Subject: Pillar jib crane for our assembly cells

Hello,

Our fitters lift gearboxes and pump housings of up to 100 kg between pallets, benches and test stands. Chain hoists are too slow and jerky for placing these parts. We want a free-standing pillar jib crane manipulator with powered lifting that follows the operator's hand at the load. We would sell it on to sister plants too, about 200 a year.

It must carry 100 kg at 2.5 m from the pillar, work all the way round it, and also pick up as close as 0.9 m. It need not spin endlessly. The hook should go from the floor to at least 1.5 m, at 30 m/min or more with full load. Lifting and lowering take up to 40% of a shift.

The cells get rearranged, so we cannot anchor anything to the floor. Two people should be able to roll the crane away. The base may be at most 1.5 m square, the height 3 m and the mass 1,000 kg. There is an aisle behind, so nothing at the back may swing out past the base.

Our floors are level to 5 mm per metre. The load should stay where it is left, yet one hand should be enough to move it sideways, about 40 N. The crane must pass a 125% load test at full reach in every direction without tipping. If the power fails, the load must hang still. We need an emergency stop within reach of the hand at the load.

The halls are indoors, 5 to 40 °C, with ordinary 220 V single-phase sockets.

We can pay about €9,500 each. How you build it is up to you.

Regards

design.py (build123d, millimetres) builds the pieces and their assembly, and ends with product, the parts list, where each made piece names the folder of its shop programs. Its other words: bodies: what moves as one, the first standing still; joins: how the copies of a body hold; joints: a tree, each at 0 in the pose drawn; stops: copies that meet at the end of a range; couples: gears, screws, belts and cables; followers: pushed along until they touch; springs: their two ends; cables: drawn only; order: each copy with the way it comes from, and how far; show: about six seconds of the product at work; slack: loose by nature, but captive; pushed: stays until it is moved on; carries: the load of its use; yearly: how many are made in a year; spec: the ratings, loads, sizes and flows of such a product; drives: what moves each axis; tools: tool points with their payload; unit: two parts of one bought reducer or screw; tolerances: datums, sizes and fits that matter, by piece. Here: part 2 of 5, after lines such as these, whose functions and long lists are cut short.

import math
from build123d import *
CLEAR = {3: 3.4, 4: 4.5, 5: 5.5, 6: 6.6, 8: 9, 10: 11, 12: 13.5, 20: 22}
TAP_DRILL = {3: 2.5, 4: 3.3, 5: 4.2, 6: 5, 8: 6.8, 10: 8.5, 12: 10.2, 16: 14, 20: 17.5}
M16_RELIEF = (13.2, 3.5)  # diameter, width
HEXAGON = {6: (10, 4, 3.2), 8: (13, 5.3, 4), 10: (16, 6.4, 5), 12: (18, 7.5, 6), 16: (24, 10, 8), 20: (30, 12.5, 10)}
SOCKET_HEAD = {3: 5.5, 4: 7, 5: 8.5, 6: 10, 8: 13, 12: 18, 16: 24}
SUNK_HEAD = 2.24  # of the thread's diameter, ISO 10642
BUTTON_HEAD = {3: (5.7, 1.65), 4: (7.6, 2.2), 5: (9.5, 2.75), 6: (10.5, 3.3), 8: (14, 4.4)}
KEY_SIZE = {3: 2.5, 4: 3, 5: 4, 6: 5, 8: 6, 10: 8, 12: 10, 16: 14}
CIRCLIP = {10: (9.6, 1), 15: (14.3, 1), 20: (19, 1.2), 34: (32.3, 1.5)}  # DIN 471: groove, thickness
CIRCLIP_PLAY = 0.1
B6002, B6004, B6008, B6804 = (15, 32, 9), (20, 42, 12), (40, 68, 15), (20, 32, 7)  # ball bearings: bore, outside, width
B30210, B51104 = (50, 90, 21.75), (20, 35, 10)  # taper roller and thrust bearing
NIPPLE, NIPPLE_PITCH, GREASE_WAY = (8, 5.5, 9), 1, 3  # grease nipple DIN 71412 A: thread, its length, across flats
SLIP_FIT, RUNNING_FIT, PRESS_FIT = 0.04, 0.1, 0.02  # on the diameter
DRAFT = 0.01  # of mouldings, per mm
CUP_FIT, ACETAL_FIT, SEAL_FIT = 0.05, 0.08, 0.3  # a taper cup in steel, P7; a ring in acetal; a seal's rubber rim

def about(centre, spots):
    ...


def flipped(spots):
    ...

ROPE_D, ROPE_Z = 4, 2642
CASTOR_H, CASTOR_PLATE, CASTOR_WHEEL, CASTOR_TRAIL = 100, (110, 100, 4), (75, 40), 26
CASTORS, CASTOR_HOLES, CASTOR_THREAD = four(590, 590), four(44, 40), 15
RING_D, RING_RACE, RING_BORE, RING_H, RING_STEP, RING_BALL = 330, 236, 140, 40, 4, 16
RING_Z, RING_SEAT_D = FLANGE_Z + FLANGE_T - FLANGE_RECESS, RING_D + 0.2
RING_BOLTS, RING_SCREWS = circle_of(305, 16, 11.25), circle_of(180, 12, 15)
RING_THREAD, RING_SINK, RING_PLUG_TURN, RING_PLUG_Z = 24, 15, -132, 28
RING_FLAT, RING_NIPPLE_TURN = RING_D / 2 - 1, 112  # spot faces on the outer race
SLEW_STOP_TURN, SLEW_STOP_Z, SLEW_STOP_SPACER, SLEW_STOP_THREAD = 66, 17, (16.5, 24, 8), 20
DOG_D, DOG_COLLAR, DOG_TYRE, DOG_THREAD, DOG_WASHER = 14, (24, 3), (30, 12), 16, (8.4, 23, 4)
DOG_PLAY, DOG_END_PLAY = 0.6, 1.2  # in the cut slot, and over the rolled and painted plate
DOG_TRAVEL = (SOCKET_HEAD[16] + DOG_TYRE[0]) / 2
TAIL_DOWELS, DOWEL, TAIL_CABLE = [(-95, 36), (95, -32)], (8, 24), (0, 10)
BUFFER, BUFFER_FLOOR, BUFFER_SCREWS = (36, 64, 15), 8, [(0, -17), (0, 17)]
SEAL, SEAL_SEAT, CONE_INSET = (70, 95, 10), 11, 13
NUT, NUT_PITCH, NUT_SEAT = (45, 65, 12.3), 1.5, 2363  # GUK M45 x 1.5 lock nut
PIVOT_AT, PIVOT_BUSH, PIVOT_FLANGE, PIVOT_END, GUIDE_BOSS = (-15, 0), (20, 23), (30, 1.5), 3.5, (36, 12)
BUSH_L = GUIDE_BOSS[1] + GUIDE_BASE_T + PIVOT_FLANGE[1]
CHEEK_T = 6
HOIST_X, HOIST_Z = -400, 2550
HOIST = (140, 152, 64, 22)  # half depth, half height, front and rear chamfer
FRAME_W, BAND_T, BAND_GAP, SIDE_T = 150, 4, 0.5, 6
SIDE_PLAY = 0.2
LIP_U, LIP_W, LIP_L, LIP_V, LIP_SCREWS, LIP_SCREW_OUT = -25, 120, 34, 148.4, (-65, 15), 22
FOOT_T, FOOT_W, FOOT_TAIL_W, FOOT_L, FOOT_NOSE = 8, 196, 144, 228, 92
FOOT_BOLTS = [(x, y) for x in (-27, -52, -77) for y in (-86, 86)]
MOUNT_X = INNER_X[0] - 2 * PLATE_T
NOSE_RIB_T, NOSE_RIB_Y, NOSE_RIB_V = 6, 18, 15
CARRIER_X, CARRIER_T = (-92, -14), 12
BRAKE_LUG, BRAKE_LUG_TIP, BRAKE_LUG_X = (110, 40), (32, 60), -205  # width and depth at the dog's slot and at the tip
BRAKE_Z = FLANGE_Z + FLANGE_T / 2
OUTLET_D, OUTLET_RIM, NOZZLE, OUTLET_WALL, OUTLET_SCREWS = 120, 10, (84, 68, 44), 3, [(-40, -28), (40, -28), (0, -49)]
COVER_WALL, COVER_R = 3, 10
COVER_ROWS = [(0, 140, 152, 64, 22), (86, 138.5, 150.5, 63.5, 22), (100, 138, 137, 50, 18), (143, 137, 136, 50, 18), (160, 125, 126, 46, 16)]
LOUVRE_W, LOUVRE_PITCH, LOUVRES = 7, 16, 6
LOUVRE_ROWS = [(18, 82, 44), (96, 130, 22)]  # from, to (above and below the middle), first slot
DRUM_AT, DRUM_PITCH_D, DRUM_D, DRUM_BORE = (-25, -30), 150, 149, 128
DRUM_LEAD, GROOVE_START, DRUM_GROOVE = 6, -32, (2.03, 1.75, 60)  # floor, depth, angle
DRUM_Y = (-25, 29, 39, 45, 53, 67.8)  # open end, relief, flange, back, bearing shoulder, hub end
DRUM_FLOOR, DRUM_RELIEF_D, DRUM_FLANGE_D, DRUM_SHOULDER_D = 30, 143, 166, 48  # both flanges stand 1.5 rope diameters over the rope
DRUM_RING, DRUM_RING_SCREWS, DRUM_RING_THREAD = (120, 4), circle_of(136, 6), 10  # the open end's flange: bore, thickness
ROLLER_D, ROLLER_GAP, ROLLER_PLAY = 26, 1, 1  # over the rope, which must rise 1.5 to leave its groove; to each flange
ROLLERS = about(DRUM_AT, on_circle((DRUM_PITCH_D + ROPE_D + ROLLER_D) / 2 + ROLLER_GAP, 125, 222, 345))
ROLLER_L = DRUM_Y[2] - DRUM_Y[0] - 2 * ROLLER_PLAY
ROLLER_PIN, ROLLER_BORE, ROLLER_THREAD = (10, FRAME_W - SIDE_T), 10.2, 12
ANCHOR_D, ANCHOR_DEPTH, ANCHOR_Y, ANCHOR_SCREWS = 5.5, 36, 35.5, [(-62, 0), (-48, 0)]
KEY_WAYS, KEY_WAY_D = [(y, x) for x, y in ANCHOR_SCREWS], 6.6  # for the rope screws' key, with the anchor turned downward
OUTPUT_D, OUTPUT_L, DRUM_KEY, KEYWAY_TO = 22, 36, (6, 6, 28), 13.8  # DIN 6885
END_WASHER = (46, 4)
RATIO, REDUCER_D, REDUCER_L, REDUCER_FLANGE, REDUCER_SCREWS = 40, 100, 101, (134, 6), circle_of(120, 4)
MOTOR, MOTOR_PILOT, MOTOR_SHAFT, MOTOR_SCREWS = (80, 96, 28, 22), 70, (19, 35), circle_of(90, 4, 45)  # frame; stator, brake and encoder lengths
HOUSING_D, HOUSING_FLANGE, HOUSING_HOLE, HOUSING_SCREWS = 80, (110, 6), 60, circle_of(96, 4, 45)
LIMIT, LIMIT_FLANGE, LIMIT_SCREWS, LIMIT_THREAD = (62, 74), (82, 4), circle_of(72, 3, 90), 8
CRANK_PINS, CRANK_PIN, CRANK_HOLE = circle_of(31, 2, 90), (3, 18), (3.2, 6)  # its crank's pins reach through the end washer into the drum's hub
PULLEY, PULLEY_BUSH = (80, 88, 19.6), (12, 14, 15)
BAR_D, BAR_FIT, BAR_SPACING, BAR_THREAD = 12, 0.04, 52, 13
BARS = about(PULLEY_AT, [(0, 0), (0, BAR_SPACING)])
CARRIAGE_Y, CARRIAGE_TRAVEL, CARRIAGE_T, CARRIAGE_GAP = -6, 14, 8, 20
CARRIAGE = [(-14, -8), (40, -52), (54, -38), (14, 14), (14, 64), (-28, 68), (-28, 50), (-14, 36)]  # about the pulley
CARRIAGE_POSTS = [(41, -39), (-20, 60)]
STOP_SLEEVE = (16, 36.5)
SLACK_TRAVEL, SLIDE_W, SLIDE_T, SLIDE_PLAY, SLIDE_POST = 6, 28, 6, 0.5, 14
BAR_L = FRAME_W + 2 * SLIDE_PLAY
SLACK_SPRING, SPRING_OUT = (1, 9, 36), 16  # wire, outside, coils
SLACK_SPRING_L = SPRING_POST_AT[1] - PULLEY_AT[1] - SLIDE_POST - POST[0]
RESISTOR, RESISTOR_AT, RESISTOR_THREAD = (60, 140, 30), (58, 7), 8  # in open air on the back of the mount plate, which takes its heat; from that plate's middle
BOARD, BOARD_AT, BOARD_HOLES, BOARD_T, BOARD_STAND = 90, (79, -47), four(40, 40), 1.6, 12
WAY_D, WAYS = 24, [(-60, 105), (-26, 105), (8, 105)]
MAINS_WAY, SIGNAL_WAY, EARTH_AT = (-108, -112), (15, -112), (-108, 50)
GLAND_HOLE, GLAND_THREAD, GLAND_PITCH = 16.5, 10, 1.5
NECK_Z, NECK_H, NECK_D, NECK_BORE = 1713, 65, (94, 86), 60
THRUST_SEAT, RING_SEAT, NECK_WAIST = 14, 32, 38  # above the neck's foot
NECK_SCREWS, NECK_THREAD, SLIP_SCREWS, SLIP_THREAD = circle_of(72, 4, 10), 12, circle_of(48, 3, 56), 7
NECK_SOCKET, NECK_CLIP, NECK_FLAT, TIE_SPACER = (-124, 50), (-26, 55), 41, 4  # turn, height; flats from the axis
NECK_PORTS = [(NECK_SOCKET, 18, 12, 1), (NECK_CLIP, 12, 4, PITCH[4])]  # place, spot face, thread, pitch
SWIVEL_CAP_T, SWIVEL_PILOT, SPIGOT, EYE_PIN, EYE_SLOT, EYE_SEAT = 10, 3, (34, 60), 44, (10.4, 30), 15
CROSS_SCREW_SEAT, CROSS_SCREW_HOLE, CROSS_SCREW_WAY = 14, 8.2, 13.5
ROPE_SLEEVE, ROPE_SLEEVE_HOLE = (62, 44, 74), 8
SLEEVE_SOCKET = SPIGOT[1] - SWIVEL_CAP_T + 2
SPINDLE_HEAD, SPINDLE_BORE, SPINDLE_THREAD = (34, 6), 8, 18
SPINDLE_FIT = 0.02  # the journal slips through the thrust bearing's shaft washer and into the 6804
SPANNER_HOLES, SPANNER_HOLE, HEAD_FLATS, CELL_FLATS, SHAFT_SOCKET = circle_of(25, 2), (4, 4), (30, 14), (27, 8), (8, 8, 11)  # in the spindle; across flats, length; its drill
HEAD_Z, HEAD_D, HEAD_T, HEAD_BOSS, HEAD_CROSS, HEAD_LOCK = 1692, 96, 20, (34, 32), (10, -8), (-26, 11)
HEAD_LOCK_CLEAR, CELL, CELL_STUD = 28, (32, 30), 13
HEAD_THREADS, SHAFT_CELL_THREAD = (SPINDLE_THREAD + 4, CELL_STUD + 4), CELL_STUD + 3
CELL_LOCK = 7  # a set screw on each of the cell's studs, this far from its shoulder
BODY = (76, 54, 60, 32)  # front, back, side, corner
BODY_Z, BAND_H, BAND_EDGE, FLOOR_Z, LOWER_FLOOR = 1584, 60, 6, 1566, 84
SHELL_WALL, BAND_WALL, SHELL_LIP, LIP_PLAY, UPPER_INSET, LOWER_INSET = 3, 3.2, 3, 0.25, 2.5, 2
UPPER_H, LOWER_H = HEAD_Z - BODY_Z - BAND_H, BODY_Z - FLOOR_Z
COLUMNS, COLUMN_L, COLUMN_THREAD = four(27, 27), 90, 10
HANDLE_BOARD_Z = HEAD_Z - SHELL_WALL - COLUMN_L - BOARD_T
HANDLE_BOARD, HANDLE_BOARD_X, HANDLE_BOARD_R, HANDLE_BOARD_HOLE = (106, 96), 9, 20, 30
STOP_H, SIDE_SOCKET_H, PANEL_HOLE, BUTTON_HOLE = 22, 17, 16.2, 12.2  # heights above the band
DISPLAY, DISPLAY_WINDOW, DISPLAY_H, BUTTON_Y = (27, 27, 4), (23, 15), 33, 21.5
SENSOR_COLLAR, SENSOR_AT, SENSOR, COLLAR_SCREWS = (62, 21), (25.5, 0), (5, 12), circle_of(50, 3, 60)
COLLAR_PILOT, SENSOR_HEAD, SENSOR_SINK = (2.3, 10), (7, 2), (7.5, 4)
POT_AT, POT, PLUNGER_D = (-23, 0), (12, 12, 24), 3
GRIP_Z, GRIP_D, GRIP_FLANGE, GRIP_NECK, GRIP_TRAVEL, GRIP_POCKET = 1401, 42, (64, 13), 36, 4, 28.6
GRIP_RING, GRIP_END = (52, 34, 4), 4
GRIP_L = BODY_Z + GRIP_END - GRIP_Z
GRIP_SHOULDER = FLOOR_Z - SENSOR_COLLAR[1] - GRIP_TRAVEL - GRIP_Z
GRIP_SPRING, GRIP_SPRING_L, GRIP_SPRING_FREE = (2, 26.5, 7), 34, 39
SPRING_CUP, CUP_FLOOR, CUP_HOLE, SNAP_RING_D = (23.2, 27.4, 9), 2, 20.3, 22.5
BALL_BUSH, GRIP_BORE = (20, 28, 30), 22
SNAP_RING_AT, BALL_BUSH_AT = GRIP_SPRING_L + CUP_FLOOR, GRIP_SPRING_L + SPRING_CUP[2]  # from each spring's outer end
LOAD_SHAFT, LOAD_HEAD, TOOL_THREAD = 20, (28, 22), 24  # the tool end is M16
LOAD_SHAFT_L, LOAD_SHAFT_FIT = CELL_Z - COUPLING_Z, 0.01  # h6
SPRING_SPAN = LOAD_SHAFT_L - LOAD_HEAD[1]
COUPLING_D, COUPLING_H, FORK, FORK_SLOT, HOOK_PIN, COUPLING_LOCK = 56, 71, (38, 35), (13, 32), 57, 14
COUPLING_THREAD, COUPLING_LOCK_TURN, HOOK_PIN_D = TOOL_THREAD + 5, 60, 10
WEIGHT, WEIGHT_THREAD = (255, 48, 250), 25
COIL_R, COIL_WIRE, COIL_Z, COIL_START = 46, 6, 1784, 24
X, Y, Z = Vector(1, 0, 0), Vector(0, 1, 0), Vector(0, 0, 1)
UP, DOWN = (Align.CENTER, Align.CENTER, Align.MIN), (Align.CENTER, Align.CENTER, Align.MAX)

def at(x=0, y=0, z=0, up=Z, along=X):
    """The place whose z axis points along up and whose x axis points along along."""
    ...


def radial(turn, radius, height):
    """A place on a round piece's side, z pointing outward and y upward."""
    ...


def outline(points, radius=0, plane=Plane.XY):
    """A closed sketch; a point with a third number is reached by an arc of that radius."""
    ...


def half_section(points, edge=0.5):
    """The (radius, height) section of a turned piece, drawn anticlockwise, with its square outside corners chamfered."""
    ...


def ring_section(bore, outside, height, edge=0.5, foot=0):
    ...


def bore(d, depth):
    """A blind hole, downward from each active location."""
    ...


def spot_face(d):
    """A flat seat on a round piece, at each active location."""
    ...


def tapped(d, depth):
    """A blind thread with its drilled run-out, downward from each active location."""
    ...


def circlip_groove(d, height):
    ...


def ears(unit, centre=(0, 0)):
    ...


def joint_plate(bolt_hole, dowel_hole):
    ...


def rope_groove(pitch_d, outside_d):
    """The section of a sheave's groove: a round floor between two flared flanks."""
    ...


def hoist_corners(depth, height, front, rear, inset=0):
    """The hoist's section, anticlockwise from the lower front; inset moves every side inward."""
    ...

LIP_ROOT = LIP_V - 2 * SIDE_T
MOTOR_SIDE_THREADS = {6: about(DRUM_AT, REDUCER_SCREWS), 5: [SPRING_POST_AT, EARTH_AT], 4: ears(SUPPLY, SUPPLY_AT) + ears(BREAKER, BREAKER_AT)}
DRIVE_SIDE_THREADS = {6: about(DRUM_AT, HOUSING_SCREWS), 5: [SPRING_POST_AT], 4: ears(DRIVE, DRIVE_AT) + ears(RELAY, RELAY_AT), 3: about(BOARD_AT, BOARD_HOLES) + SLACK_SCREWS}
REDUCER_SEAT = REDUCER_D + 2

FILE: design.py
def side_plate(seat, holes, ways, rise):
    """A side of the frame, seen from outside, with two lips for its cover; rise is 1 or -1 as y runs with or against v."""
    spots = lambda points: [(u, rise * v) for u, v in points]
    with BuildPart() as plate:
        extrude(outline(hoist_corners(*HOIST, BAND_T + SIDE_PLAY), BAND_T + 1), SIDE_T, Z)
        Box(4 * HOIST[0], 2 * LIP_ROOT, 2 * SIDE_T, mode=Mode.INTERSECT)
        with BuildSketch(Plane.YZ.offset(LIP_U)):
            with Locations((0, LIP_L)):
                RectangleRounded(2 * LIP_V, 2 * LIP_L, 2 * SIDE_T)
                RectangleRounded(2 * (LIP_V - SIDE_T), 2 * (LIP_L - SIDE_T), SIDE_T, mode=Mode.SUBTRACT)
            Rectangle(4 * LIP_V, 2 * LIP_L, mode=Mode.INTERSECT)
        extrude(amount=LIP_W / 2, both=True)
        with BuildSketch():
            with Locations(*spots([DRUM_AT])):
                Circle(seat / 2)
            with Locations(*spots(ways)):
                Circle(WAY_D / 2)
            with Locations(*spots(about((0, SLACK_TRAVEL / 2), BARS))):
                SlotOverall(BAR_D + SLACK_TRAVEL, BAR_D + SLIDE_PLAY, rotation=90)
            for d, points in holes.items():
                with Locations(*spots(points)):
                    Circle(d / 2)
        extrude(amount=SIDE_T, mode=Mode.SUBTRACT)
        with Locations(*[at(u, side * LIP_V, SIDE_T + LIP_SCREW_OUT, Y * side) for u in LIP_SCREWS for side in (-1, 1)]):
            bore(4, SIDE_T)  # M4
    return plate.part


def make_motor_side():
    with BuildPart() as plate:
        add(side_plate(REDUCER_SEAT, MOTOR_SIDE_THREADS, WAYS + [MAINS_WAY], 1))
        with Locations(*[(*spot, SIDE_T) for spot in ROLLERS]):
            CounterSinkHole(CLEAR[5] / 2, SUNK_HEAD * 5 / 2, SIDE_T, 90)
    return plate.part


def make_drive_side():
    return side_plate(HOUSING_D, {**DRIVE_SIDE_THREADS, KEY_WAY_D: about(DRUM_AT, KEY_WAYS), ROLLER_BORE: ROLLERS}, WAYS + [SIGNAL_WAY], -1)


RESISTOR_HOLES = [at(y, z, 0, -Z) for y, z in ears(RESISTOR, RESISTOR_AT)]


def make_mount_plate():
    with BuildPart() as plate:
        add(joint_plate(12, DOWEL[0] - PRESS_FIT))  # M12
        with Locations(*RESISTOR_HOLES):
            tapped(4, RESISTOR_THREAD)
    return plate.part


def make_nose_rib():
    front, floor, corner = HOIST[0], -HOIST[1], HOIST[2]
    with BuildPart() as rib:
        mount, clip = MOUNT_X - HOIST_X, 8
        points = [(front - corner + clip, floor), (mount - clip, floor), (mount, floor + clip), (mount, NOSE_RIB_V), (front, NOSE_RIB_V), (front, floor + corner), (front - corner + clip, floor + clip)]
        extrude(outline(points), NOSE_RIB_T, Z)
    return rib.part


def make_hoist_foot():
    with BuildPart() as foot:
        with BuildSketch():
            Rectangle(FOOT_NOSE, FOOT_W, align=(Align.MAX, Align.CENTER))
            Rectangle(FOOT_L, FOOT_TAIL_W, align=(Align.MAX, Align.CENTER))
        extrude(amount=FOOT_T)
        with Locations(*FOOT_BOLTS):
            Hole(CLEAR[10] / 2)
    return foot.part


def make_brake_carrier():
    with BuildPart() as carrier:
        with BuildSketch():
            with Locations((sum(CARRIER_X) / 2, 0)):
                RectangleRounded(CARRIER_X[1] - CARRIER_X[0], FOOT_W, 4)
        extrude(amount=CARRIER_T)
        with Locations(*FOOT_BOLTS):
            Hole(10 / 2)  # M10
    return carrier.part


CARRIER_Z = HOIST_Z - HOIST[1] - FOOT_T - CARRIER_T


def make_brake_lug():
    top, (width, depth), (tip, drop) = CARRIER_Z - BRAKE_Z, BRAKE_LUG, BRAKE_LUG_TIP
    with BuildPart() as lug:
        extrude(outline([(-width / 2, top), (-width / 2, top - depth), (-tip / 2, top - drop), (tip / 2, top - drop), (width / 2, top - depth), (width / 2, top)]), CARRIER_T, Z)
        fillet(lug.edges().filter_by(Axis.Z).sort_by(Axis.Y)[:4], 10)
        with BuildSketch():
            with Locations((0, RING_Z + SLEW_STOP_Z - BRAKE_Z)):
                RectangleRounded(2 * DOG_TRAVEL + DOG_COLLAR[0], DOG_D + DOG_PLAY, 2)
        extrude(amount=CARRIER_T, mode=Mode.SUBTRACT)
        Hole(10 / 2)  # M10
    return lug.part


DOG_SHANK = CARRIER_T + DOG_END_PLAY


def make_stop_dog():
    shank, (collar, thick) = DOG_D / 2, DOG_COLLAR
    with BuildPart() as dog:
        tip = thick + DOG_TYRE[1]
        revolve(half_section([(0, -DOG_SHANK), (collar / 2, -DOG_SHANK), (collar / 2, thick), (shank, thick), (shank, tip), (0, tip)]), Axis.Z)
        with Locations((0, -DOG_D), (0, DOG_D)):
            Box(collar, DOG_D, DOG_SHANK, align=DOWN, mode=Mode.SUBTRACT)  # the flats that run in the slot
        with Locations(at(z=-DOG_SHANK, up=-Z)):
            tapped(8, DOG_THREAD)
    return dog.part


def outlet_saddle():
    """The frame's upper front edge, as the rope outlet meets it."""
    edge, reach = HOIST[1] - HOIST[2] + HOIST_Z - ROPE_Z, OUTLET_D
    with BuildPart() as frame:
        extrude(outline([(-reach, 0), (-reach, -reach), (edge + reach, -reach), (edge, 0)], plane=Plane.YZ), reach, both=True)
    return frame.part


def make_rope_outlet():
    """A cup that saddles the frame, with a rim and a tapered nozzle; z runs along the rope."""
    (root, mouth, length), rim, wall, skirt = NOZZLE, OUTLET_D / 2, OUTLET_WALL, OUTLET_RIM + HOIST[2]
    with BuildPart() as outlet:
        revolve(half_section([(rim - wall + 2 * DRAFT * skirt, -HOIST[2]), (rim + 2 * DRAFT * skirt, -HOIST[2]), (rim, OUTLET_RIM + wall), (rim - wall + 0.2, OUTLET_RIM + wall), (rim - wall, OUTLET_RIM),
                              (root / 2, OUTLET_RIM), (mouth / 2, length), (mouth / 2 - wall - 0.5, length), (root / 2 - wall, OUTLET_RIM - wall), (rim - wall, OUTLET_RIM - wall)], 0), Axis.Z)
        with Locations(*OUTLET_SCREWS):
            Cone(4.5, 4.7, OUTLET_RIM - 1, align=UP)
            Hole(CLEAR[4] / 2)
        add(outlet_saddle(), mode=Mode.SUBTRACT)
    return outlet.part


def cover_body(inset=0):
    """The cover's outside, or with inset the room in it."""
    slopes = [math.atan2(a[2] - b[2], b[0] - a[0]) for a, b in zip(COVER_ROWS, COVER_ROWS[1:])]
    drops = [0, *(inset * math.tan((a + b) / 2) for a, b in zip(slopes, slopes[1:])), inset]
    with BuildPart() as body:
        loft([outline(hoist_corners(*sizes, inset), COVER_R - inset, Plane.XY.offset(z - drop)) for (z, *sizes), drop in zip(COVER_ROWS, drops)], ruled=True)
    return body.part


def cover_louvres():
    with BuildPart() as slots:
        with BuildSketch(Plane.YZ.offset(HOIST[0] - HOIST[2] + 14)):
            for low, high, first in LOUVRE_ROWS:
                with Locations(*[(side * (low + high) / 2, first + LOUVRE_PITCH * k) for side in (-1, 1) for k in range(LOUVRES)]):
                    RectangleRounded(high - low, LOUVRE_W, 2)
        extrude(amount=HOIST[2])
    return slots.part


COVER_HOLES = [at(u, side * HOIST[1], LIP_SCREW_OUT, Y * side) for u in LIP_SCREWS for side in (-1, 1)]


def make_hoist_cover():
    with BuildPart() as cover:
        add(cover_body())
        add(cover_body(COVER_WALL), mode=Mode.SUBTRACT)
        add(cover_louvres(), mode=Mode.SUBTRACT)
        with Locations(*COVER_HOLES):
            bore(CLEAR[4], 2 * COVER_WALL)
    return cover.part


# ================================================================ Drum and guide carriage
def drum_section():
    (mouth, _, flange, back, shoulder, end), journal = DRUM_Y, (B6008[0] + PRESS_FIT) / 2
    return half_section([(DRUM_BORE / 2, mouth), (DRUM_D / 2, mouth), (DRUM_D / 2, flange), (DRUM_FLANGE_D / 2, flange), (DRUM_FLANGE_D / 2, back), (DRUM_SHOULDER_D / 2, back), (DRUM_SHOULDER_D / 2, shoulder),
                         (journal, shoulder), (journal, end), (OUTPUT_D / 2, end), (OUTPUT_D / 2, DRUM_FLOOR), (DRUM_BORE / 2, DRUM_FLOOR)])


def make_drum():
    mouth, relief, flange, back, _, end = DRUM_Y
    floor, depth, angle = DRUM_GROOVE
    with BuildPart() as drum:
        revolve(drum_section(), Axis.Z)
        revolve(ring_section(DRUM_RELIEF_D, DRUM_FLANGE_D, flange - relief, 0, relief), Axis.Z, mode=Mode.SUBTRACT)
        root, crest = DRUM_D / 2 - depth, DRUM_D / 2 + 0.3
        flare = floor / 2 + (crest - root) * math.tan(math.radians(angle / 2))
        groove = outline([(root, -floor / 2), (crest, -flare), (crest, flare), (root, floor / 2)], plane=Plane.XZ)
        turn = Solid.sweep(groove.face(), Edge.make_helix(DRUM_LEAD, DRUM_LEAD, root, lefthand=True), is_frenet=True)
        for z in range(GROOVE_START, relief, DRUM_LEAD):
            add(turn.moved(Pos(0, 0, z)), mode=Mode.SUBTRACT)
        with Locations((0, 0, DRUM_FLOOR)):
            Box(KEYWAY_TO, DRUM_KEY[0], end - DRUM_FLOOR, align=(Align.MIN, Align.CENTER, Align.MIN), mode=Mode.SUBTRACT)
        with Locations(radial(180, DRUM_RELIEF_D / 2, ANCHOR_Y)):
            bore(ANCHOR_D, ANCHOR_DEPTH)  # takes the rope's end
        with Locations(*[(*spot, back) for spot in ANCHOR_SCREWS]):
            bore(5, back - ANCHOR_Y)  # M5
        with Locations(*[at(x, y, mouth, -Z) for x, y in DRUM_RING_SCREWS]):
            tapped(4, DRUM_RING_THREAD)
        with Locations(*[(*spot, end) for spot in CRANK_PINS]):
            bore(*CRANK_HOLE)
    return drum.part


def make_drum_ring():
    with BuildPart() as ring:
        Cylinder(DRUM_FLANGE_D / 2, DRUM_RING[1], align=UP)
        Hole(DRUM_RING[0] / 2)
        with Locations(*DRUM_RING_SCREWS):
            Hole(CLEAR[4] / 2)
    return ring.part


def make_rope_roller():
    with BuildPart() as roller:  # lies between the drum's flanges and keeps slack turns in their groove
        revolve(ring_section(ROLLER_BORE, ROLLER_D, ROLLER_L), Axis.Z)
    return roller.part


def make_roller_pin():
    with BuildPart() as pin:
        revolve(ring_section(0, *ROLLER_PIN), Axis.Z)
        with Locations(at(up=-Z)):
            tapped(5, ROLLER_THREAD)
    return pin.part


def make_end_washer():
    with BuildPart() as washer:
        revolve(ring_section(CLEAR[8], *END_WASHER), Axis.Z)
        with Locations(*CRANK_PINS):
            Hole(CLEAR[3] / 2)
    return washer.part


HOUSING_IN, BEARING_FLOAT = FRAME_W / 2 - DRUM_Y[4], 1  # the reducer locates the drum; this bearing floats


def make_bearing_housing():
    seat, spigot, (flange, thick) = (B6008[1] + PRESS_FIT) / 2, (HOUSING_D - SLIP_FIT) / 2, HOUSING_FLANGE
    floor = B6008[2] + BEARING_FLOAT - HOUSING_IN
    with BuildPart() as housing:
        revolve(half_section([(seat, -HOUSING_IN), (spigot, -HOUSING_IN), (spigot, 0), (flange / 2, 0), (flange / 2, thick), (HOUSING_HOLE / 2, thick), (HOUSING_HOLE / 2, floor), (seat, floor)]), Axis.Z)
        with Locations(*HOUSING_SCREWS):
            Hole(CLEAR[6] / 2)
        with Locations(*flipped(KEY_WAYS[1:])):
            Hole(KEY_WAY_D / 2)
        with Locations(*[(*spot, thick) for spot in LIMIT_SCREWS]):
            tapped(4, LIMIT_THREAD)
    return housing.part


def make_guide_pulley():
    pitch_d, outside_d, width = PULLEY
    with BuildPart() as pulley:
        revolve(ring_section(PULLEY_BUSH[1] - ACETAL_FIT, outside_d, width, foot=-width / 2), Axis.Z)
        revolve(rope_groove(pitch_d, outside_d), Axis.Z, mode=Mode.SUBTRACT)
    return pulley.part


def make_carriage_cheek():
    with BuildPart() as cheek:
        extrude(outline(CARRIAGE, 4), CARRIAGE_T, Z)
        with Locations((0, 0), (0, BAR_SPACING)):
            Hole((BAR_D + RUNNING_FIT) / 2)
        with Locations(*CARRIAGE_POSTS):
            Hole(CLEAR[4] / 2)
    return cheek.part


def make_guide_bar():
    with BuildPart() as bar:
        revolve(ring_section(0, BAR_D - BAR_FIT, BAR_L, foot=-BAR_L / 2), Axis.Z)
        with Locations(at(z=BAR_L / 2), at(z=-BAR_L / 2, up=-Z)):
            tapped(6, BAR_THREAD)
    return bar.part


def make_stop_sleeve():
    with BuildPart() as sleeve:
        revolve(ring_section(BAR_D - 0.1, *STOP_SLEEVE, 0.3), Axis.Z)
    return sleeve.part


def make_slide_plate():
    with BuildPart() as plate:
        with BuildSketch():
            with Locations((0, BAR_SPACING / 2)):
                SlotCenterToCenter(BAR_SPACING, SLIDE_W, rotation=90)
        extrude(amount=SLIDE_T)
        with Locations((0, 0), (0, BAR_SPACING)):
            Hole(CLEAR[6] / 2)
        with Locations((0, SLIDE_POST)):
            Hole(5 / 2)  # M5
    return plate.part


def coil_spring(wire, outside, length):
    with BuildPart() as spring:
        Cylinder(outside / 2, length, align=UP)
        Hole(outside / 2 - wire)
    return spring.part


def make_slack_spring():
    return coil_spring(*SLACK_SPRING[:2], SLACK_SPRING_L)  # a hook at each end goes round its post


def make_control_board():
    with BuildPart() as board:
        with BuildSketch():
            RectangleRounded(BOARD, BOARD, 3)
            with Locations(*BOARD_HOLES):
                Circle(3.2 / 2, mode=Mode.SUBTRACT)
        extrude(amount=BOARD_T)
    return board.part


# ================================================================ Handle
def swivel_cap_section():
    pilot, (spigot, top) = (NECK_BORE - RUNNING_FIT) / 2, SPIGOT
    return half_section([(0, -SWIVEL_PILOT), (pilot, -SWIVEL_PILOT), (pilot, 0), (NECK_D[1] / 2, 0), (NECK_D[1] / 2, SWIVEL_CAP_T), (spigot / 2, SWIVEL_CAP_T), (spigot / 2, top), (0, top)], 1)


def make_swivel_cap():
    spigot, top = SPIGOT
    with BuildPart() as cap:
        revolve(swivel_cap_section(), Axis.Z)
        with Locations(*NECK_SCREWS):
            Hole(CLEAR[5] / 2)
        with Locations((0, 0, top)):
            Box(2 * spigot, *EYE_SLOT, align=DOWN, mode=Mode.SUBTRACT)
        with Locations(radial(-90, spigot / 2, EYE_PIN)):
            bore(CROSS_SCREW_SEAT, spigot / 2 - EYE_SEAT)
            bore(CROSS_SCREW_HOLE, spigot / 2)
            bore(8, spigot)  # M8 in the far ear
    return cap.part


def make_rope_sleeve():
    (foot, top, height), socket = ROPE_SLEEVE, SPIGOT[0] / 2 + 0.15
    with BuildPart() as sleeve:
        revolve(half_section([(socket, 0), (foot / 2, 0), (foot / 2, 20), (top / 2, height), (ROPE_SLEEVE_HOLE / 2, height), (ROPE_SLEEVE_HOLE / 2, SLEEVE_SOCKET), (socket, SLEEVE_SOCKET)], 1), Axis.Z)
        with Locations(radial(-90, foot / 2, EYE_PIN - SWIVEL_CAP_T)):
            bore(CROSS_SCREW_WAY, foot / 2)
    return sleeve.part


def make_neck():
    radial_seat, thrust, shoulder = (B6804[1] - PRESS_FIT) / 2, B51104[1] / 2 + 0.5, B51104[0] / 2 + 3.5
    with BuildPart() as neck:
        revolve(half_section([(radial_seat, 0), (NECK_D[0] / 2, 0), (NECK_D[1] / 2, NECK_H), (NECK_BORE / 2, NECK_H), (NECK_BORE / 2, RING_SEAT), (NECK_WAIST / 2, RING_SEAT), (NECK_WAIST / 2, THRUST_SEAT + 6),
                              (thrust, THRUST_SEAT + 4), (thrust, THRUST_SEAT), (shoulder, THRUST_SEAT), (shoulder, B6804[2]), (radial_seat, B6804[2])]), Axis.Z)
        with Locations(*[(*spot, NECK_H) for spot in NECK_SCREWS]):
            tapped(5, NECK_THREAD)
        with Locations(*[(*spot, RING_SEAT) for spot in SLIP_SCREWS]):
            tapped(3, SLIP_THREAD)
        for (turn, height), seat, thread, _ in NECK_PORTS:
            with Locations(radial(turn, NECK_FLAT, height)):
                spot_face(seat)
                bore(thread, NECK_FLAT - NECK_BORE / 2 + 2)
    return neck.part


SPINDLE_L = THRUST_SEAT + B51104[2]  # from the neck's foot to the underside of the spindle's head


def make_spindle():
    journal, seat, head, hollow = (B6804[0] - SPINDLE_FIT) / 2, (B51104[0] + PRESS_FIT) / 2, SPINDLE_HEAD[0] / 2, SPINDLE_BORE / 2
    with BuildPart() as spindle:
        top = SPINDLE_L + SPINDLE_HEAD[1]
        revolve(half_section([(hollow, -SPINDLE_THREAD), (16 / 2, -SPINDLE_THREAD), (16 / 2, 0), (journal, 0), (journal, THRUST_SEAT), (seat, THRUST_SEAT + 1),
                              (seat, SPINDLE_L), (head, SPINDLE_L), (head, top), (hollow, top)]), Axis.Z)  # M16
        revolve(ring_section(M16_RELIEF[0], 18, M16_RELIEF[1], 0, -M16_RELIEF[1]), Axis.Z, mode=Mode.SUBTRACT)
        with Locations(*[(*spot, top) for spot in SPANNER_HOLES]):
            bore(*SPANNER_HOLE)
    return spindle.part


def make_handle_head():
    (boss, drop), land = HEAD_BOSS, B6804[0] / 2 + 1.8
    with BuildPart() as head:
        top = NECK_Z - HEAD_Z
        revolve(half_section([(0, -drop), (boss / 2, -drop), (boss / 2, 0), (HEAD_D / 2, 0), (HEAD_D / 2, HEAD_T), (land, HEAD_T), (land, top), (0, top)]), Axis.Z)
        with Locations((0, 0, top)):
            tapped(16, HEAD_THREADS[0])
        with Locations(at(0, 0, -drop, -Z)):
            bore(12, HEAD_THREADS[1])  # M12
            bore(TAP_DRILL[12], drop)
        with Locations(*[at(x, y, 0, -Z) for x, y in COLUMNS]):
            tapped(4, COLUMN_THREAD)
        with Locations(radial(180, boss / 2, HEAD_CROSS[1])):
            bore(HEAD_CROSS[0], boss / 2)  # the slip ring's leads leave here
        with Locations(radial(HEAD_LOCK[0], HEAD_D / 2, HEAD_LOCK[1])):
            bore(CLEAR[5], HEAD_LOCK_CLEAR)
            bore(5, HEAD_D / 2)  # M5
        with Locations(radial(0, boss / 2, CELL_LOCK - drop)):
            bore(5, boss / 2)  # M5
        with Locations(*[(0, side * HEAD_FLATS[0], -drop) for side in (-1, 1)]):
            Box(boss, *HEAD_FLATS, align=UP, mode=Mode.SUBTRACT)
    return head.part


def body_section(height, inset=0):
    front, back, side, corner = BODY
    with BuildSketch(Plane.XY.offset(height)) as section:
        with Locations(((front - back) / 2, 0)):
            RectangleRounded(front + back - 2 * inset, 2 * (side - inset), corner - inset)
    return section.sketch


def round_section(height, d, inset=0):
    with BuildSketch(Plane.XY.offset(height)) as section:
        RectangleRounded(d - 2 * inset, d - 2 * inset, d / 2 - inset - 1)
    return section.sketch


def shell_facet(turn, reach, height):
    """A place on one of the upper shell's sloping flats, which begins reach from the axis; also its wall thickness."""
    run = reach - UPPER_INSET - HEAD_D / 2
    lean = math.atan2(run, UPPER_H)
    return radial(turn, reach - UPPER_INSET - run * height / UPPER_H, height) * Rot(-math.degrees(lean), 0, 0), SHELL_WALL * math.cos(lean)


(STOP_FACE, STOP_WALL), (SIDE_FACE, SIDE_WALL) = shell_facet(0, BODY[0], STOP_H), shell_facet(-90, BODY[2], SIDE_SOCKET_H)


def upper_room(wall):
    with BuildPart() as room:
        loft([body_section(0, UPPER_INSET + wall), round_section(UPPER_H, HEAD_D, wall)])
        Box(4 * HEAD_D, 4 * HEAD_D, UPPER_H - wall, align=UP, mode=Mode.INTERSECT)
    return room.part


def upper_moulding():
    with BuildPart() as shell:
        add(upper_room(0))
        add(upper_room(SHELL_WALL), mode=Mode.SUBTRACT)
        extrude(body_section(0, BAND_WALL + DRAFT * BAND_H + LIP_PLAY), -SHELL_LIP)
        extrude(body_section(0, UPPER_INSET + SHELL_WALL), -SHELL_LIP, mode=Mode.SUBTRACT)
        with Locations((0, 0, UPPER_H)):
            bore(HEAD_BOSS[0] + 0.6, SHELL_WALL)
            with Locations(*COLUMNS):
                bore(CLEAR[4], SHELL_WALL)
    return shell.part


def make_upper_shell():
    with BuildPart() as shell:
        add(upper_moulding())
        with Locations(STOP_FACE * Pos(0, 0, 1), SIDE_FACE * Pos(0, 0, 1)):
            bore(PANEL_HOLE, 2 * SHELL_WALL)
    return shell.part


PANEL = radial(0, BODY[0] - DRAFT * (DISPLAY_H - BAND_EDGE), DISPLAY_H) * Rot(-math.degrees(math.atan(DRAFT)), 0, 0)
PANEL_WALL = BAND_WALL + DRAFT * BAND_EDGE


def band_moulding():
    with BuildPart() as belt:
        loft([body_section(0, LOWER_INSET), body_section(BAND_EDGE), body_section(BAND_H - BAND_EDGE, DRAFT * (BAND_H - 2 * BAND_EDGE)), body_section(BAND_H, UPPER_INSET)], ruled=True)
        loft([body_section(0, BAND_WALL), body_section(BAND_H, BAND_WALL + DRAFT * BAND_H)], mode=Mode.SUBTRACT)
    return belt.part


def make_body_band():
    with BuildPart() as belt:
        add(band_moulding())
        with BuildSketch(Plane(PANEL * Pos(0, 0, 1))):
            RectangleRounded(*DISPLAY_WINDOW, 2.5)
            with Locations((-BUTTON_Y, 0), (BUTTON_Y, 0)):
                Circle(BUTTON_HOLE / 2)
        extrude(amount=-2 * BAND_WALL, mode=Mode.SUBTRACT)
    return belt.part


BOSS_TOP = HANDLE_BOARD_Z - FLOOR_Z
SHELL_SCREW_SEAT = BOSS_TOP - SHELL_WALL


def lower_room(wall):
    with BuildPart() as room:
        loft([round_section(wall, LOWER_FLOOR, wall / 3), body_section(LOWER_H - 4 + wall * 2 / 3, LOWER_INSET + 0.3 + wall), body_section(LOWER_H, LOWER_INSET + wall)], ruled=True)
    return room.part


def make_lower_shell():
    with BuildPart() as shell:
        add(lower_room(0))
        add(lower_room(SHELL_WALL), mode=Mode.SUBTRACT)
        extrude(body_section(LOWER_H, BAND_WALL + LIP_PLAY), SHELL_LIP)
        extrude(body_section(LOWER_H, LOWER_INSET + SHELL_WALL), SHELL_LIP, mode=Mode.SUBTRACT)
        with Locations(*[(x, y, 2) for x, y in COLUMNS]):
            Cone(6.4, 6, BOSS_TOP - 2, align=UP)
            Hole(CLEAR[4] / 2)
        with Locations(*COLUMNS):
            Cone(4.3, 3.9, SHELL_SCREW_SEAT, align=UP, mode=Mode.SUBTRACT)
        Hole(GRIP_NECK / 2 + 0.5)
        with Locations(*COLLAR_SCREWS, SENSOR_AT):
            Hole(CLEAR[3] / 2)
    return shell.part


def make_sensor_collar():
    (d, height), hole = SENSOR_COLLAR, GRIP_NECK / 2 + 0.3
    with BuildPart() as collar:
        revolve(half_section([(hole, 0), (d / 2 - 7, 0), (d / 2, 5), (d / 2, height), (hole, height)]), Axis.Z)
        with Locations(SENSOR_AT):
            Hole(SENSOR[0] / 2)  # M5
        with Locations((*SENSOR_AT, height)):
            bore(*SENSOR_SINK)
        with Locations(*[(*spot, height) for spot in COLLAR_SCREWS]):
            bore(*COLLAR_PILOT)
    return collar.part


SHAFT_GROOVES = [SNAP_RING_AT - CIRCLIP_PLAY, SPRING_SPAN - SNAP_RING_AT - CIRCLIP[LOAD_SHAFT][1]]


def load_shaft_section():
    shank, head = (LOAD_SHAFT - LOAD_SHAFT_FIT) / 2, LOAD_HEAD[0] / 2
    return half_section([(0, -TOOL_THREAD), (16 / 2, -TOOL_THREAD), (16 / 2, 0), (shank, 0), (shank, SPRING_SPAN), (head, SPRING_SPAN), (head, LOAD_SHAFT_L), (0, LOAD_SHAFT_L)])


def make_load_shaft():
    with BuildPart() as shaft:
        revolve(load_shaft_section(), Axis.Z)
        revolve(ring_section(M16_RELIEF[0], 18, M16_RELIEF[1], 0, -M16_RELIEF[1]), Axis.Z, mode=Mode.SUBTRACT)
        for height in SHAFT_GROOVES:
            circlip_groove(LOAD_SHAFT, height)
        with Locations((0, 0, LOAD_SHAFT_L)):
            tapped(12, SHAFT_CELL_THREAD)
        with Locations(radial(0, LOAD_HEAD[0] / 2, LOAD_SHAFT_L - CELL_LOCK)):
            bore(5, LOAD_HEAD[0] / 2)  # M5
        across_flats, depth, drilled = SHAFT_SOCKET  # its key passes through the coupling's fork
        with Locations(at(z=-TOOL_THREAD, up=-Z)):
            bore(across_flats - 0.1, drilled)
        key_socket(across_flats, depth - TOOL_THREAD, depth)
    return shaft.part


GRIP_SEATS = [z - GRIP_TRAVEL for z in (BALL_BUSH_AT + BALL_BUSH[2], SPRING_SPAN - BALL_BUSH_AT - BALL_BUSH[2])]


def make_grip():
    (flange, thick), pocket, bush, waist = GRIP_FLANGE, GRIP_POCKET / 2, (BALL_BUSH[1] - ACETAL_FIT) / 2, GRIP_D / 2 - 1.5
    with BuildPart() as grip:
        seat, top, (low, high), length = (GRIP_RING[1] - RUNNING_FIT) / 2, GRIP_L - GRIP_END - GRIP_RING[2], GRIP_SEATS, BALL_BUSH[2]
        outside = [(flange / 2 - 4, 0), (flange / 2, 4, -4), (flange / 2, thick - 6), (waist + 3, thick + 2, 20), (waist, thick + 10, 20), (waist + 1, GRIP_SHOULDER, -1000), (GRIP_NECK / 2, GRIP_SHOULDER),
                   (GRIP_NECK / 2, top), (seat, top), (seat, GRIP_L)]
        inside = [(pocket, GRIP_L), (pocket, high + length + 1), (bush, high + length), (bush, high), (GRIP_BORE / 2, high), (GRIP_BORE / 2, low), (bush, low), (bush, low - length), (pocket, low - length - 1)]
        revolve(half_section([(pocket, 0), *outside, *inside]), Axis.Z)
        circlip_groove(GRIP_RING[1], GRIP_L - GRIP_END)
    return grip.part


def make_spring_cup():
    inside, outside, height = SPRING_CUP
    with BuildPart() as cup:
        revolve(half_section([(CUP_HOLE / 2, 0), (outside / 2, 0), (outside / 2, height), (inside / 2, height), (inside / 2, CUP_FLOOR), (CUP_HOLE / 2, CUP_FLOOR)], 0.2), Axis.Z)
    return cup.part


def make_grip_ring():
    with BuildPart() as ring:  # lifts the potentiometer's plunger
        revolve(ring_section(GRIP_RING[1], GRIP_RING[0], GRIP_RING[2], 0.3), Axis.Z)
    return ring.part


def make_grip_spring():
    return coil_spring(*GRIP_SPRING[:2], GRIP_SPRING_L)

def make_handle_board():
    with BuildPart() as board:
        with BuildSketch():
            with Locations((HANDLE_BOARD_X, 0)):
                RectangleRounded(*HANDLE_BOARD, HANDLE_BOARD_R)
            Circle(HANDLE_BOARD_HOLE / 2, mode=Mode.SUBTRACT)
            with Locations(*COLUMNS, POT_AT):
                Circle(4.3 / 2, mode=Mode.SUBTRACT)
        extrude(amount=BOARD_T)
    return board.part


def coupling_section():
    return ring_section(0, COUPLING_D, COUPLING_H, 1, -COUPLING_H)


def make_coupling():
    with BuildPart() as coupling:
        revolve(coupling_section(), Axis.Z)
        bore(16, COUPLING_THREAD)  # M16
        bore(TAP_DRILL[16], COUPLING_H - FORK_SLOT[1] + 1)
        with Locations((0, 0, -COUPLING_H)):
            Box(2 * COUPLING_D, *FORK_SLOT, align=UP, mode=Mode.SUBTRACT)
            with Locations((0, -FORK[0]), (0, FORK[0])):
                Box(2 * COUPLING_D, *FORK, align=UP, mode=Mode.SUBTRACT)
        with Locations(radial(-90, COUPLING_D / 2, -HOOK_PIN)):
            bore(HOOK_PIN_D, COUPLING_D)
        with Locations(radial(COUPLING_LOCK_TURN, COUPLING_D / 2, -COUPLING_LOCK)):
            bore(6, COUPLING_D / 2)  # M6
    return coupling.part


def make_test_weight():
    base, top, height = WEIGHT
    with BuildPart() as weight:
        for z, side in ((-height, base), (0, top)):
            with BuildSketch(Plane.XY.offset(z)):
                RectangleRounded(side, side, 4)
        loft()
        tapped(12, WEIGHT_THREAD)
    return weight.part


# ================================================================ Bought: fasteners and bearings
def shank_section(d, length):
    return half_section([(0, -length), (d / 2, -length), (d / 2, 0.1), (0, 0.1)], 0.1 * d if d < 6 else 0.6)


def hexagon(across, height, foot=0):
    """A hexagon with its corners turned off."""
    corner, cut = across / math.sqrt(3), across * 0.06
    with BuildPart() as prism:
        with BuildSketch(Plane.XY.offset(foot)):
            RegularPolygon(corner, 6)
        extrude(amount=height)
        revolve(half_section([(0, foot), (corner + 0.1, foot), (corner + 0.1, foot + height - cut), (across / 2 - 0.1, foot + height), (0, foot + height)], 0), Axis.Z, mode=Mode.INTERSECT)
    return prism.part


def key_socket(across, top, depth):
    with BuildSketch(Plane.XY.offset(top)) as socket:
        RegularPolygon(across / 2, 6, major_radius=False)
    extrude(socket.sketch, -depth, mode=Mode.SUBTRACT)


def hex_bolt(d, length):
    with BuildPart() as bolt:
        add(hexagon(*HEXAGON[d][:2]))
        revolve(shank_section(d, length), Axis.Z)
    return bolt.part


def socket_screw(d, length):
    with BuildPart() as screw:
        Cylinder(SOCKET_HEAD[d] / 2, d, align=UP)
        chamfer(screw.edges().sort_by(Axis.Z)[-1], 0.08 * d)
        revolve(shank_section(d, length), Axis.Z)
        key_socket(KEY_SIZE[d], d, 0.55 * d)
    return screw.part


def button_screw(d, length):
    across, high = BUTTON_HEAD[d]
    with BuildPart() as screw:
        revolve(half_section([(0, 0), (across / 2, 0), (across / 2, 0.15 * high), (0.4 * d, high, -0.7 * across), (0, high)], 0), Axis.Z)
        revolve(shank_section(d, length), Axis.Z)
        key_socket(0.6 * d, high, 0.55 * high)
    return screw.part


def sunk_screw(d, length):
    head = SUNK_HEAD * d / 2
    with BuildPart() as screw:
        revolve(half_section([(0, -length), (d / 2, -length), (d / 2, d / 2 - head), (head, 0), (0, 0)], 0.1 * d), Axis.Z)
        key_socket(0.6 * d, 0, 0.45 * d)
    return screw.part


def set_screw(d, length):
    with BuildPart() as screw:
        revolve(ring_section(0, d, length, 0.06 * d, -length), Axis.Z)
        key_socket(d / 2, 0, 0.6 * d)
    return screw.part


def make_tapping_screw():
    with BuildPart() as screw:
        revolve(half_section([(0, -9.5), (2.9 / 2, -8), (2.9 / 2, 0), (2.8, 0), (2.8, 1.4), (1.8, 2.3), (0, 2.3)], 0), Axis.Z)
    return screw.part


def thin_nut(d, across, height):
    with BuildPart() as nut:
        add(hexagon(across, height))
        Hole(d / 2)
    return nut.part


def standoff(d, across, length, stud):
    """A hexagon pillar, tapped at the top; with a stud or a second thread at its foot."""
    with BuildPart() as pillar:
        add(hexagon(across, length))
        with Locations((0, 0, length)):
            bore(d, min(3 * d, length - 3) if stud else length)
        if stud:
            revolve(shank_section(d, stud), Axis.Z)
    return pillar.part


def plain_ring(bore_d, outside, height, edge=0.3):
    with BuildPart() as ring:
        revolve(ring_section(bore_d, outside, height, edge), Axis.Z)
    return ring.part


def circlip(d):
    groove, thick = CIRCLIP[d]
    with BuildPart() as clip:
        with BuildSketch():
            Circle(groove / 2 + 0.06 * d + 1.2)
            with Locations((0, groove / 2 + 1.6)):
                RectangleRounded(7, 3.6, 1.2)
            Circle(groove / 2, mode=Mode.SUBTRACT)
            Rectangle(1, d, align=(Align.CENTER, Align.MIN), mode=Mode.SUBTRACT)
            with Locations((-2, groove / 2 + 1.8), (2, groove / 2 + 1.8)):
                Circle(0.75, mode=Mode.SUBTRACT)
        extrude(amount=thick)
    return clip.part


def make_snap_ring():
    groove, thick = CIRCLIP[LOAD_SHAFT]
    with BuildPart() as ring:
        revolve(ring_section(groove, SNAP_RING_D, thick, 0), Axis.Z, 345)
    return ring.part


def make_grease_nipple():
    d, length, across = NIPPLE
    with BuildPart() as nipple:
        Cylinder(d / 2, length, align=DOWN)
        chamfer(nipple.edges().group_by(Axis.Z)[0], 0.6)
        with BuildSketch():
            RegularPolygon(across / 2, 6, major_radius=False, rotation=30)
        extrude(amount=3)
        revolve(half_section([(0, 3), (3, 3), (2.45, 4.4), (2.45, 5.8), (3.25, 6.8), (3.25, 7.9), (1.6, 10.5), (0, 10.5)], 0), Axis.Z)
        with Locations((0, 0, 10.5)):
            bore(2, 0.5)
        with Locations((0, 0, 9.6)):
            Sphere(0.9)  # the ball that closes it
        with Locations((0, 0, 3)):
            bore(2.5, length + 3)
    return nipple.part


def inner_ring(bearing):
    return plain_ring(bearing[0], bearing[0] + 0.32 * (bearing[1] - bearing[0]), bearing[2], 0.4)


def outer_ring(bearing):
    return plain_ring(bearing[0] + 0.32 * (bearing[1] - bearing[0]) + 0.6, bearing[1], bearing[2], 0.4)


def drum_bearing_ring(side):
    """The inner ring (side -1), with its row of balls as one bead, or the outer ring (1) with its raceway."""
    (inside, outside, width), ball = B6008, 3.5 + 0.1 * side
    edge, race = (outside if side > 0 else inside) / 2, (inside + outside) / 4 + 0.15 * side
    with BuildPart() as ring:
        section = [(edge, 0), (race, 0), (race, width / 2 - ball), (race + ball, width / 2), (race, width / 2 + ball), (race, width), (edge, width)]
        revolve(half_section(section if side < 0 else section[::-1], 0.4), Axis.Z)
    return ring.part


def make_taper_cup():
    with BuildPart() as cup:
        revolve(half_section([(36.75, 0), (B30210[1] / 2, 0), (B30210[1] / 2, 17), (41.6, 17)], 1.2), Axis.Z)
    return cup.part


def make_taper_cone():
    with BuildPart() as cone:  # with its rollers and cage as one band
        revolve(half_section([(B30210[0] / 2, 1.75), (29.8, 1.75), (29.8, 5.3), (37.9, 4.2), (41.5, 16.8), (35, 18.2), (35, B30210[2]), (B30210[0] / 2, B30210[2])], 1.2), Axis.Z)
    return cone.part


def make_lip_seal():
    shaft, outside, width = SEAL[0] / 2, (SEAL[1] + SEAL_FIT) / 2, SEAL[2]
    with BuildPart() as seal:
        revolve(half_section([(shaft + 2.2, 0), (outside - 0.7, 0), (outside, 1), (outside, width - 1), (outside - 0.7, width), (outside - 3, width), (outside - 3, 2.8), (shaft + 3.5, 2.8),
                              (shaft + 4, width - 0.5), (shaft + 2.3, width - 0.5), (shaft - 0.02, 7.2), (shaft + 2, 2.8)], 0), Axis.Z)
    return seal.part


def make_pivot_bush():
    inside, outside, (flange, thick) = PIVOT_BUSH[0] / 2 + 0.01, PIVOT_BUSH[1] / 2, PIVOT_FLANGE
    with BuildPart() as bush:
        revolve(half_section([(inside, -BUSH_L), (outside, -BUSH_L), (outside, -thick), (flange / 2, -thick), (flange / 2, 0), (inside, 0)], 0.3), Axis.Z)
    return bush.part


def make_shaft_nut():
    with BuildPart() as nut:
        revolve(ring_section(*NUT, 1), Axis.Z)
        with PolarLocations(NUT[1] / 2, 4):
            Box(5, 6, NUT[2], align=UP, mode=Mode.SUBTRACT)
    return nut.part


def thrust_washer(bore_d, outside, foot, balls):
    with BuildPart() as washer:
        revolve(ring_section(bore_d, outside, 3, 0.4, foot), Axis.Z)
        if balls:  # the 51104 is separable: its caged balls lie in grease on the housing washer, here as one bead
            with Locations((0, 0, B51104[2] / 2 - 0.25)):
                Torus((B51104[0] + B51104[1]) / 4, 2.23)
    return washer.part


RING_PLUG, RING_STOP = radial(RING_PLUG_TURN, RING_FLAT, RING_PLUG_Z), radial(SLEW_STOP_TURN, RING_FLAT, SLEW_STOP_Z)
RING_NIPPLE = radial(RING_NIPPLE_TURN, RING_FLAT, (RING_H + RING_STEP) / 2)


def make_slewing_outer():
    race, ball = RING_RACE / 2 + 1, RING_BALL / 2
    with BuildPart() as ring:
        revolve(half_section([(race, 0), (RING_D / 2, 0), (RING_D / 2, RING_H), (race, RING_H), (race, RING_H / 2 + RING_STEP / 2 + ball), (race + ball, RING_H / 2 + RING_STEP / 2), (race, RING_H / 2 + RING_STEP / 2 - ball)], 1), Axis.Z)
        with Locations(*[at(x, y, 0, -Z) for x, y in RING_BOLTS]):
            bore(12, RING_THREAD)
        with Locations(RING_PLUG, RING_STOP):
            spot_face(29)
            bore(16, SLEW_STOP_THREAD)
        with Locations(RING_NIPPLE):
            spot_face(2 * NIPPLE[0])
            bore(NIPPLE[0], NIPPLE[1] + 2)
            bore(GREASE_WAY, RING_FLAT - race)
    return ring.part


def make_slewing_inner():
    race, ball, middle = RING_RACE / 2, RING_BALL / 2 + 0.9, (RING_H - RING_STEP) / 2
    with BuildPart() as ring:  # with its row of balls as one bead
        revolve(half_section([(RING_BORE / 2, 0), (race, 0), (race, middle - ball), (race + ball, middle, -100), (race, middle + ball), (race, RING_H), (RING_BORE / 2, RING_H)], 1), Axis.Z)
        with Locations(*[at(x, y, 0, -Z) for x, y in RING_SCREWS]):
            bore(CLEAR[12], RING_H)
            bore(20, RING_SINK)
    return ring.part


# ================================================================ Bought: castor, buffer, cable fittings
CASTOR_AXLE = (-CASTOR_TRAIL, 0, CASTOR_WHEEL[0] / 2 - CASTOR_H)


def make_castor_plate():
    with BuildPart() as plate:
        with BuildSketch():
            RectangleRounded(*CASTOR_PLATE[:2], 8)
            with Locations(*CASTOR_HOLES):
                Circle(CLEAR[8] / 2, mode=Mode.SUBTRACT)
        extrude(amount=-CASTOR_PLATE[2])
        Cylinder(34, 10, align=DOWN)
    return plate.part


def make_castor_fork():
    gap, sheet, crown = CASTOR_WHEEL[1] + 4, 4, -16
    with BuildPart() as fork:
        with BuildSketch(Plane.XZ):
            with Locations((CASTOR_AXLE[0], CASTOR_AXLE[2])):
                Circle(14)
            with Locations((-6, crown - 4)):
                Rectangle(72, 8)
            make_hull()
        extrude(amount=gap / 2 + sheet, both=True)
        with Locations((0, 0, crown - sheet)):
            Box(200, gap, CASTOR_H, align=DOWN, mode=Mode.SUBTRACT)
        with Locations((0, 0, crown)):
            Cylinder(34, 6, align=UP)
        with Locations(at(*CASTOR_AXLE, Y)):
            Cylinder(6, gap + 2 * sheet)
        with Locations(*[at(CASTOR_AXLE[0], side * (gap / 2 + sheet), CASTOR_AXLE[2], Y * side) for side in (-1, 1)]):
            add(hexagon(17, 6))
        extrude(outline([(26, -17), (26, -20), (44, -50), (72, -56), (72, -53), (46, -47)], plane=Plane.XZ), gap / 2 - 4, both=True)  # brake pedal
    return fork.part


def make_castor_wheel():
    d, width = CASTOR_WHEEL
    with BuildPart() as wheel:
        with Locations(at(*CASTOR_AXLE, Y)):
            Cylinder(d / 2, width)
        fillet(wheel.edges().filter_by(GeomType.CIRCLE), 5)
        with Locations(at(*CASTOR_AXLE, Y)):
            Cylinder(12, width + 3.8)
            Hole(6.05)
    return wheel.part


def make_buffer():
    with BuildPart() as buffer:
        with BuildSketch():
            RectangleRounded(*BUFFER[:2], 9)
        extrude(amount=BUFFER[2])
        fillet(buffer.faces().sort_by(Axis.Z)[-1].edges(), 3)
        with Locations(*[(*spot, BUFFER[2]) for spot in BUFFER_SCREWS]):
            bore(CLEAR[6], BUFFER[2])
            bore(14, BUFFER[2] - BUFFER_FLOOR)
    return buffer.part


def grommet(hole, cable, wall):
    with BuildPart() as ring:
        lip = hole / 2 + 2
        revolve(half_section([(cable / 2, -wall - 2.5), (hole / 2 - 0.5, -wall - 2.5), (hole / 2 + 1, -wall), (hole / 2, -wall), (hole / 2, 0), (lip, 0), (lip, 2), (cable / 2, 2)]), Axis.Z)
    return ring.part


def plug_grommet(hole, cable, length):
    with BuildPart() as plug:  # lines a cable's way through thick plate
        revolve(half_section([(cable / 2, -length), (hole / 2, -length), (hole / 2 + 0.3, 0), (hole / 2 + 2, 0), (hole / 2 + 2, 2), (cable / 2, 2)]), Axis.Z)
    return plug.part


def cable_gland(d, across, cable):
    with BuildPart() as gland:
        dome = across / 2 - 0.5
        revolve(half_section([(0, -GLAND_THREAD), (d / 2, -GLAND_THREAD), (d / 2, 0), (dome, 0), (dome, 14), (dome - 3.5, 19, -6), (0, 19)]), Axis.Z)
        add(hexagon(across, 4))
        add(hexagon(across, 8, 6))
        Hole(cable / 2)
    return gland.part


CLIP_REACH, CLIP_BAND = 11, 1.2
CLIP_RISE = COIL_WIRE / 2 + CLIP_BAND


def p_clip(d, reach):
    """Its screw stands at the origin; the cable runs along y beside it."""
    with BuildPart() as clip:
        with BuildSketch(Plane.XZ):
            with Locations((-reach, d / 2 + CLIP_BAND)):
                Circle(d / 2 + CLIP_BAND)
            with Locations((-reach, 0)):
                Rectangle(reach + 5, 2 * CLIP_BAND, align=(Align.MIN, Align.MIN))
            with Locations((-reach, d / 2 + CLIP_BAND)):
                Circle(d / 2, mode=Mode.SUBTRACT)
        extrude(amount=5, both=True)
        Hole(4.4 / 2)
    return clip.part


def make_edge_clip():
    """It grips a plate's edge below z = 0 and holds a cable along x above it."""
    with BuildPart() as clip:
        with Locations((0, 0, -3.5)):
            Box(20, CHEEK_T + 3, 11)
        Box(20, CHEEK_T, 12, align=DOWN, mode=Mode.SUBTRACT)
        with Locations(at(0, 0, 5.5, X, Y)):
            Cylinder(4.5, 20)
            Cylinder(3, 20, mode=Mode.SUBTRACT)
    return clip.part


def connector(d, length, cable):
    """A round cable connector's half, from its mating face at z = 0 to its cable boot."""
    with BuildPart() as half:
        revolve(half_section([(0, 0), (d / 2, 0), (d / 2, 0.75 * length), (cable / 2 + 1.5, length), (0, length)], 1), Axis.Z)
    return half.part


def make_mains_plug():
    with BuildPart() as plug:
        revolve(half_section([(0, 0), (18, 0), (18, 20), (7, 45), (6, 60), (0, 60)], 1), Axis.Z)
        with Locations((-9.5, 0), (9.5, 0)):
            Cylinder(2.4, 19, align=DOWN)
    return plug.part


# ================================================================ Bought: motor, reducer, switches and electrics
HUB_CLAMP = at(14.5, 4, -10, Y)


def make_reducer_housing():
    flange, thick = REDUCER_FLANGE
    with BuildPart() as housing:
        revolve(half_section([(17.55, -REDUCER_L), (REDUCER_D / 2, -REDUCER_L), (REDUCER_D / 2, -8), (REDUCER_SEAT / 2 - 0.02, -8), (REDUCER_SEAT / 2 - 0.02, 0), (flange / 2, 0), (flange / 2, thick),
                              (MOTOR_PILOT / 2, thick), (MOTOR_PILOT / 2, 2), (24, 2), (24, -20), (20.05, -20), (20.05, -36), (36, -36), (36, -80), (17.55, -80)]), Axis.Z)
        with Locations(*REDUCER_SCREWS):
            Hole(CLEAR[6] / 2)
        with Locations(*[(*spot, thick) for spot in MOTOR_SCREWS]):
            bore(6, 15)
        with Locations(HUB_CLAMP * Pos(0, 0, REDUCER_D / 2)):
            bore(10, REDUCER_D / 2)  # for the clamp screw's key
    return housing.part
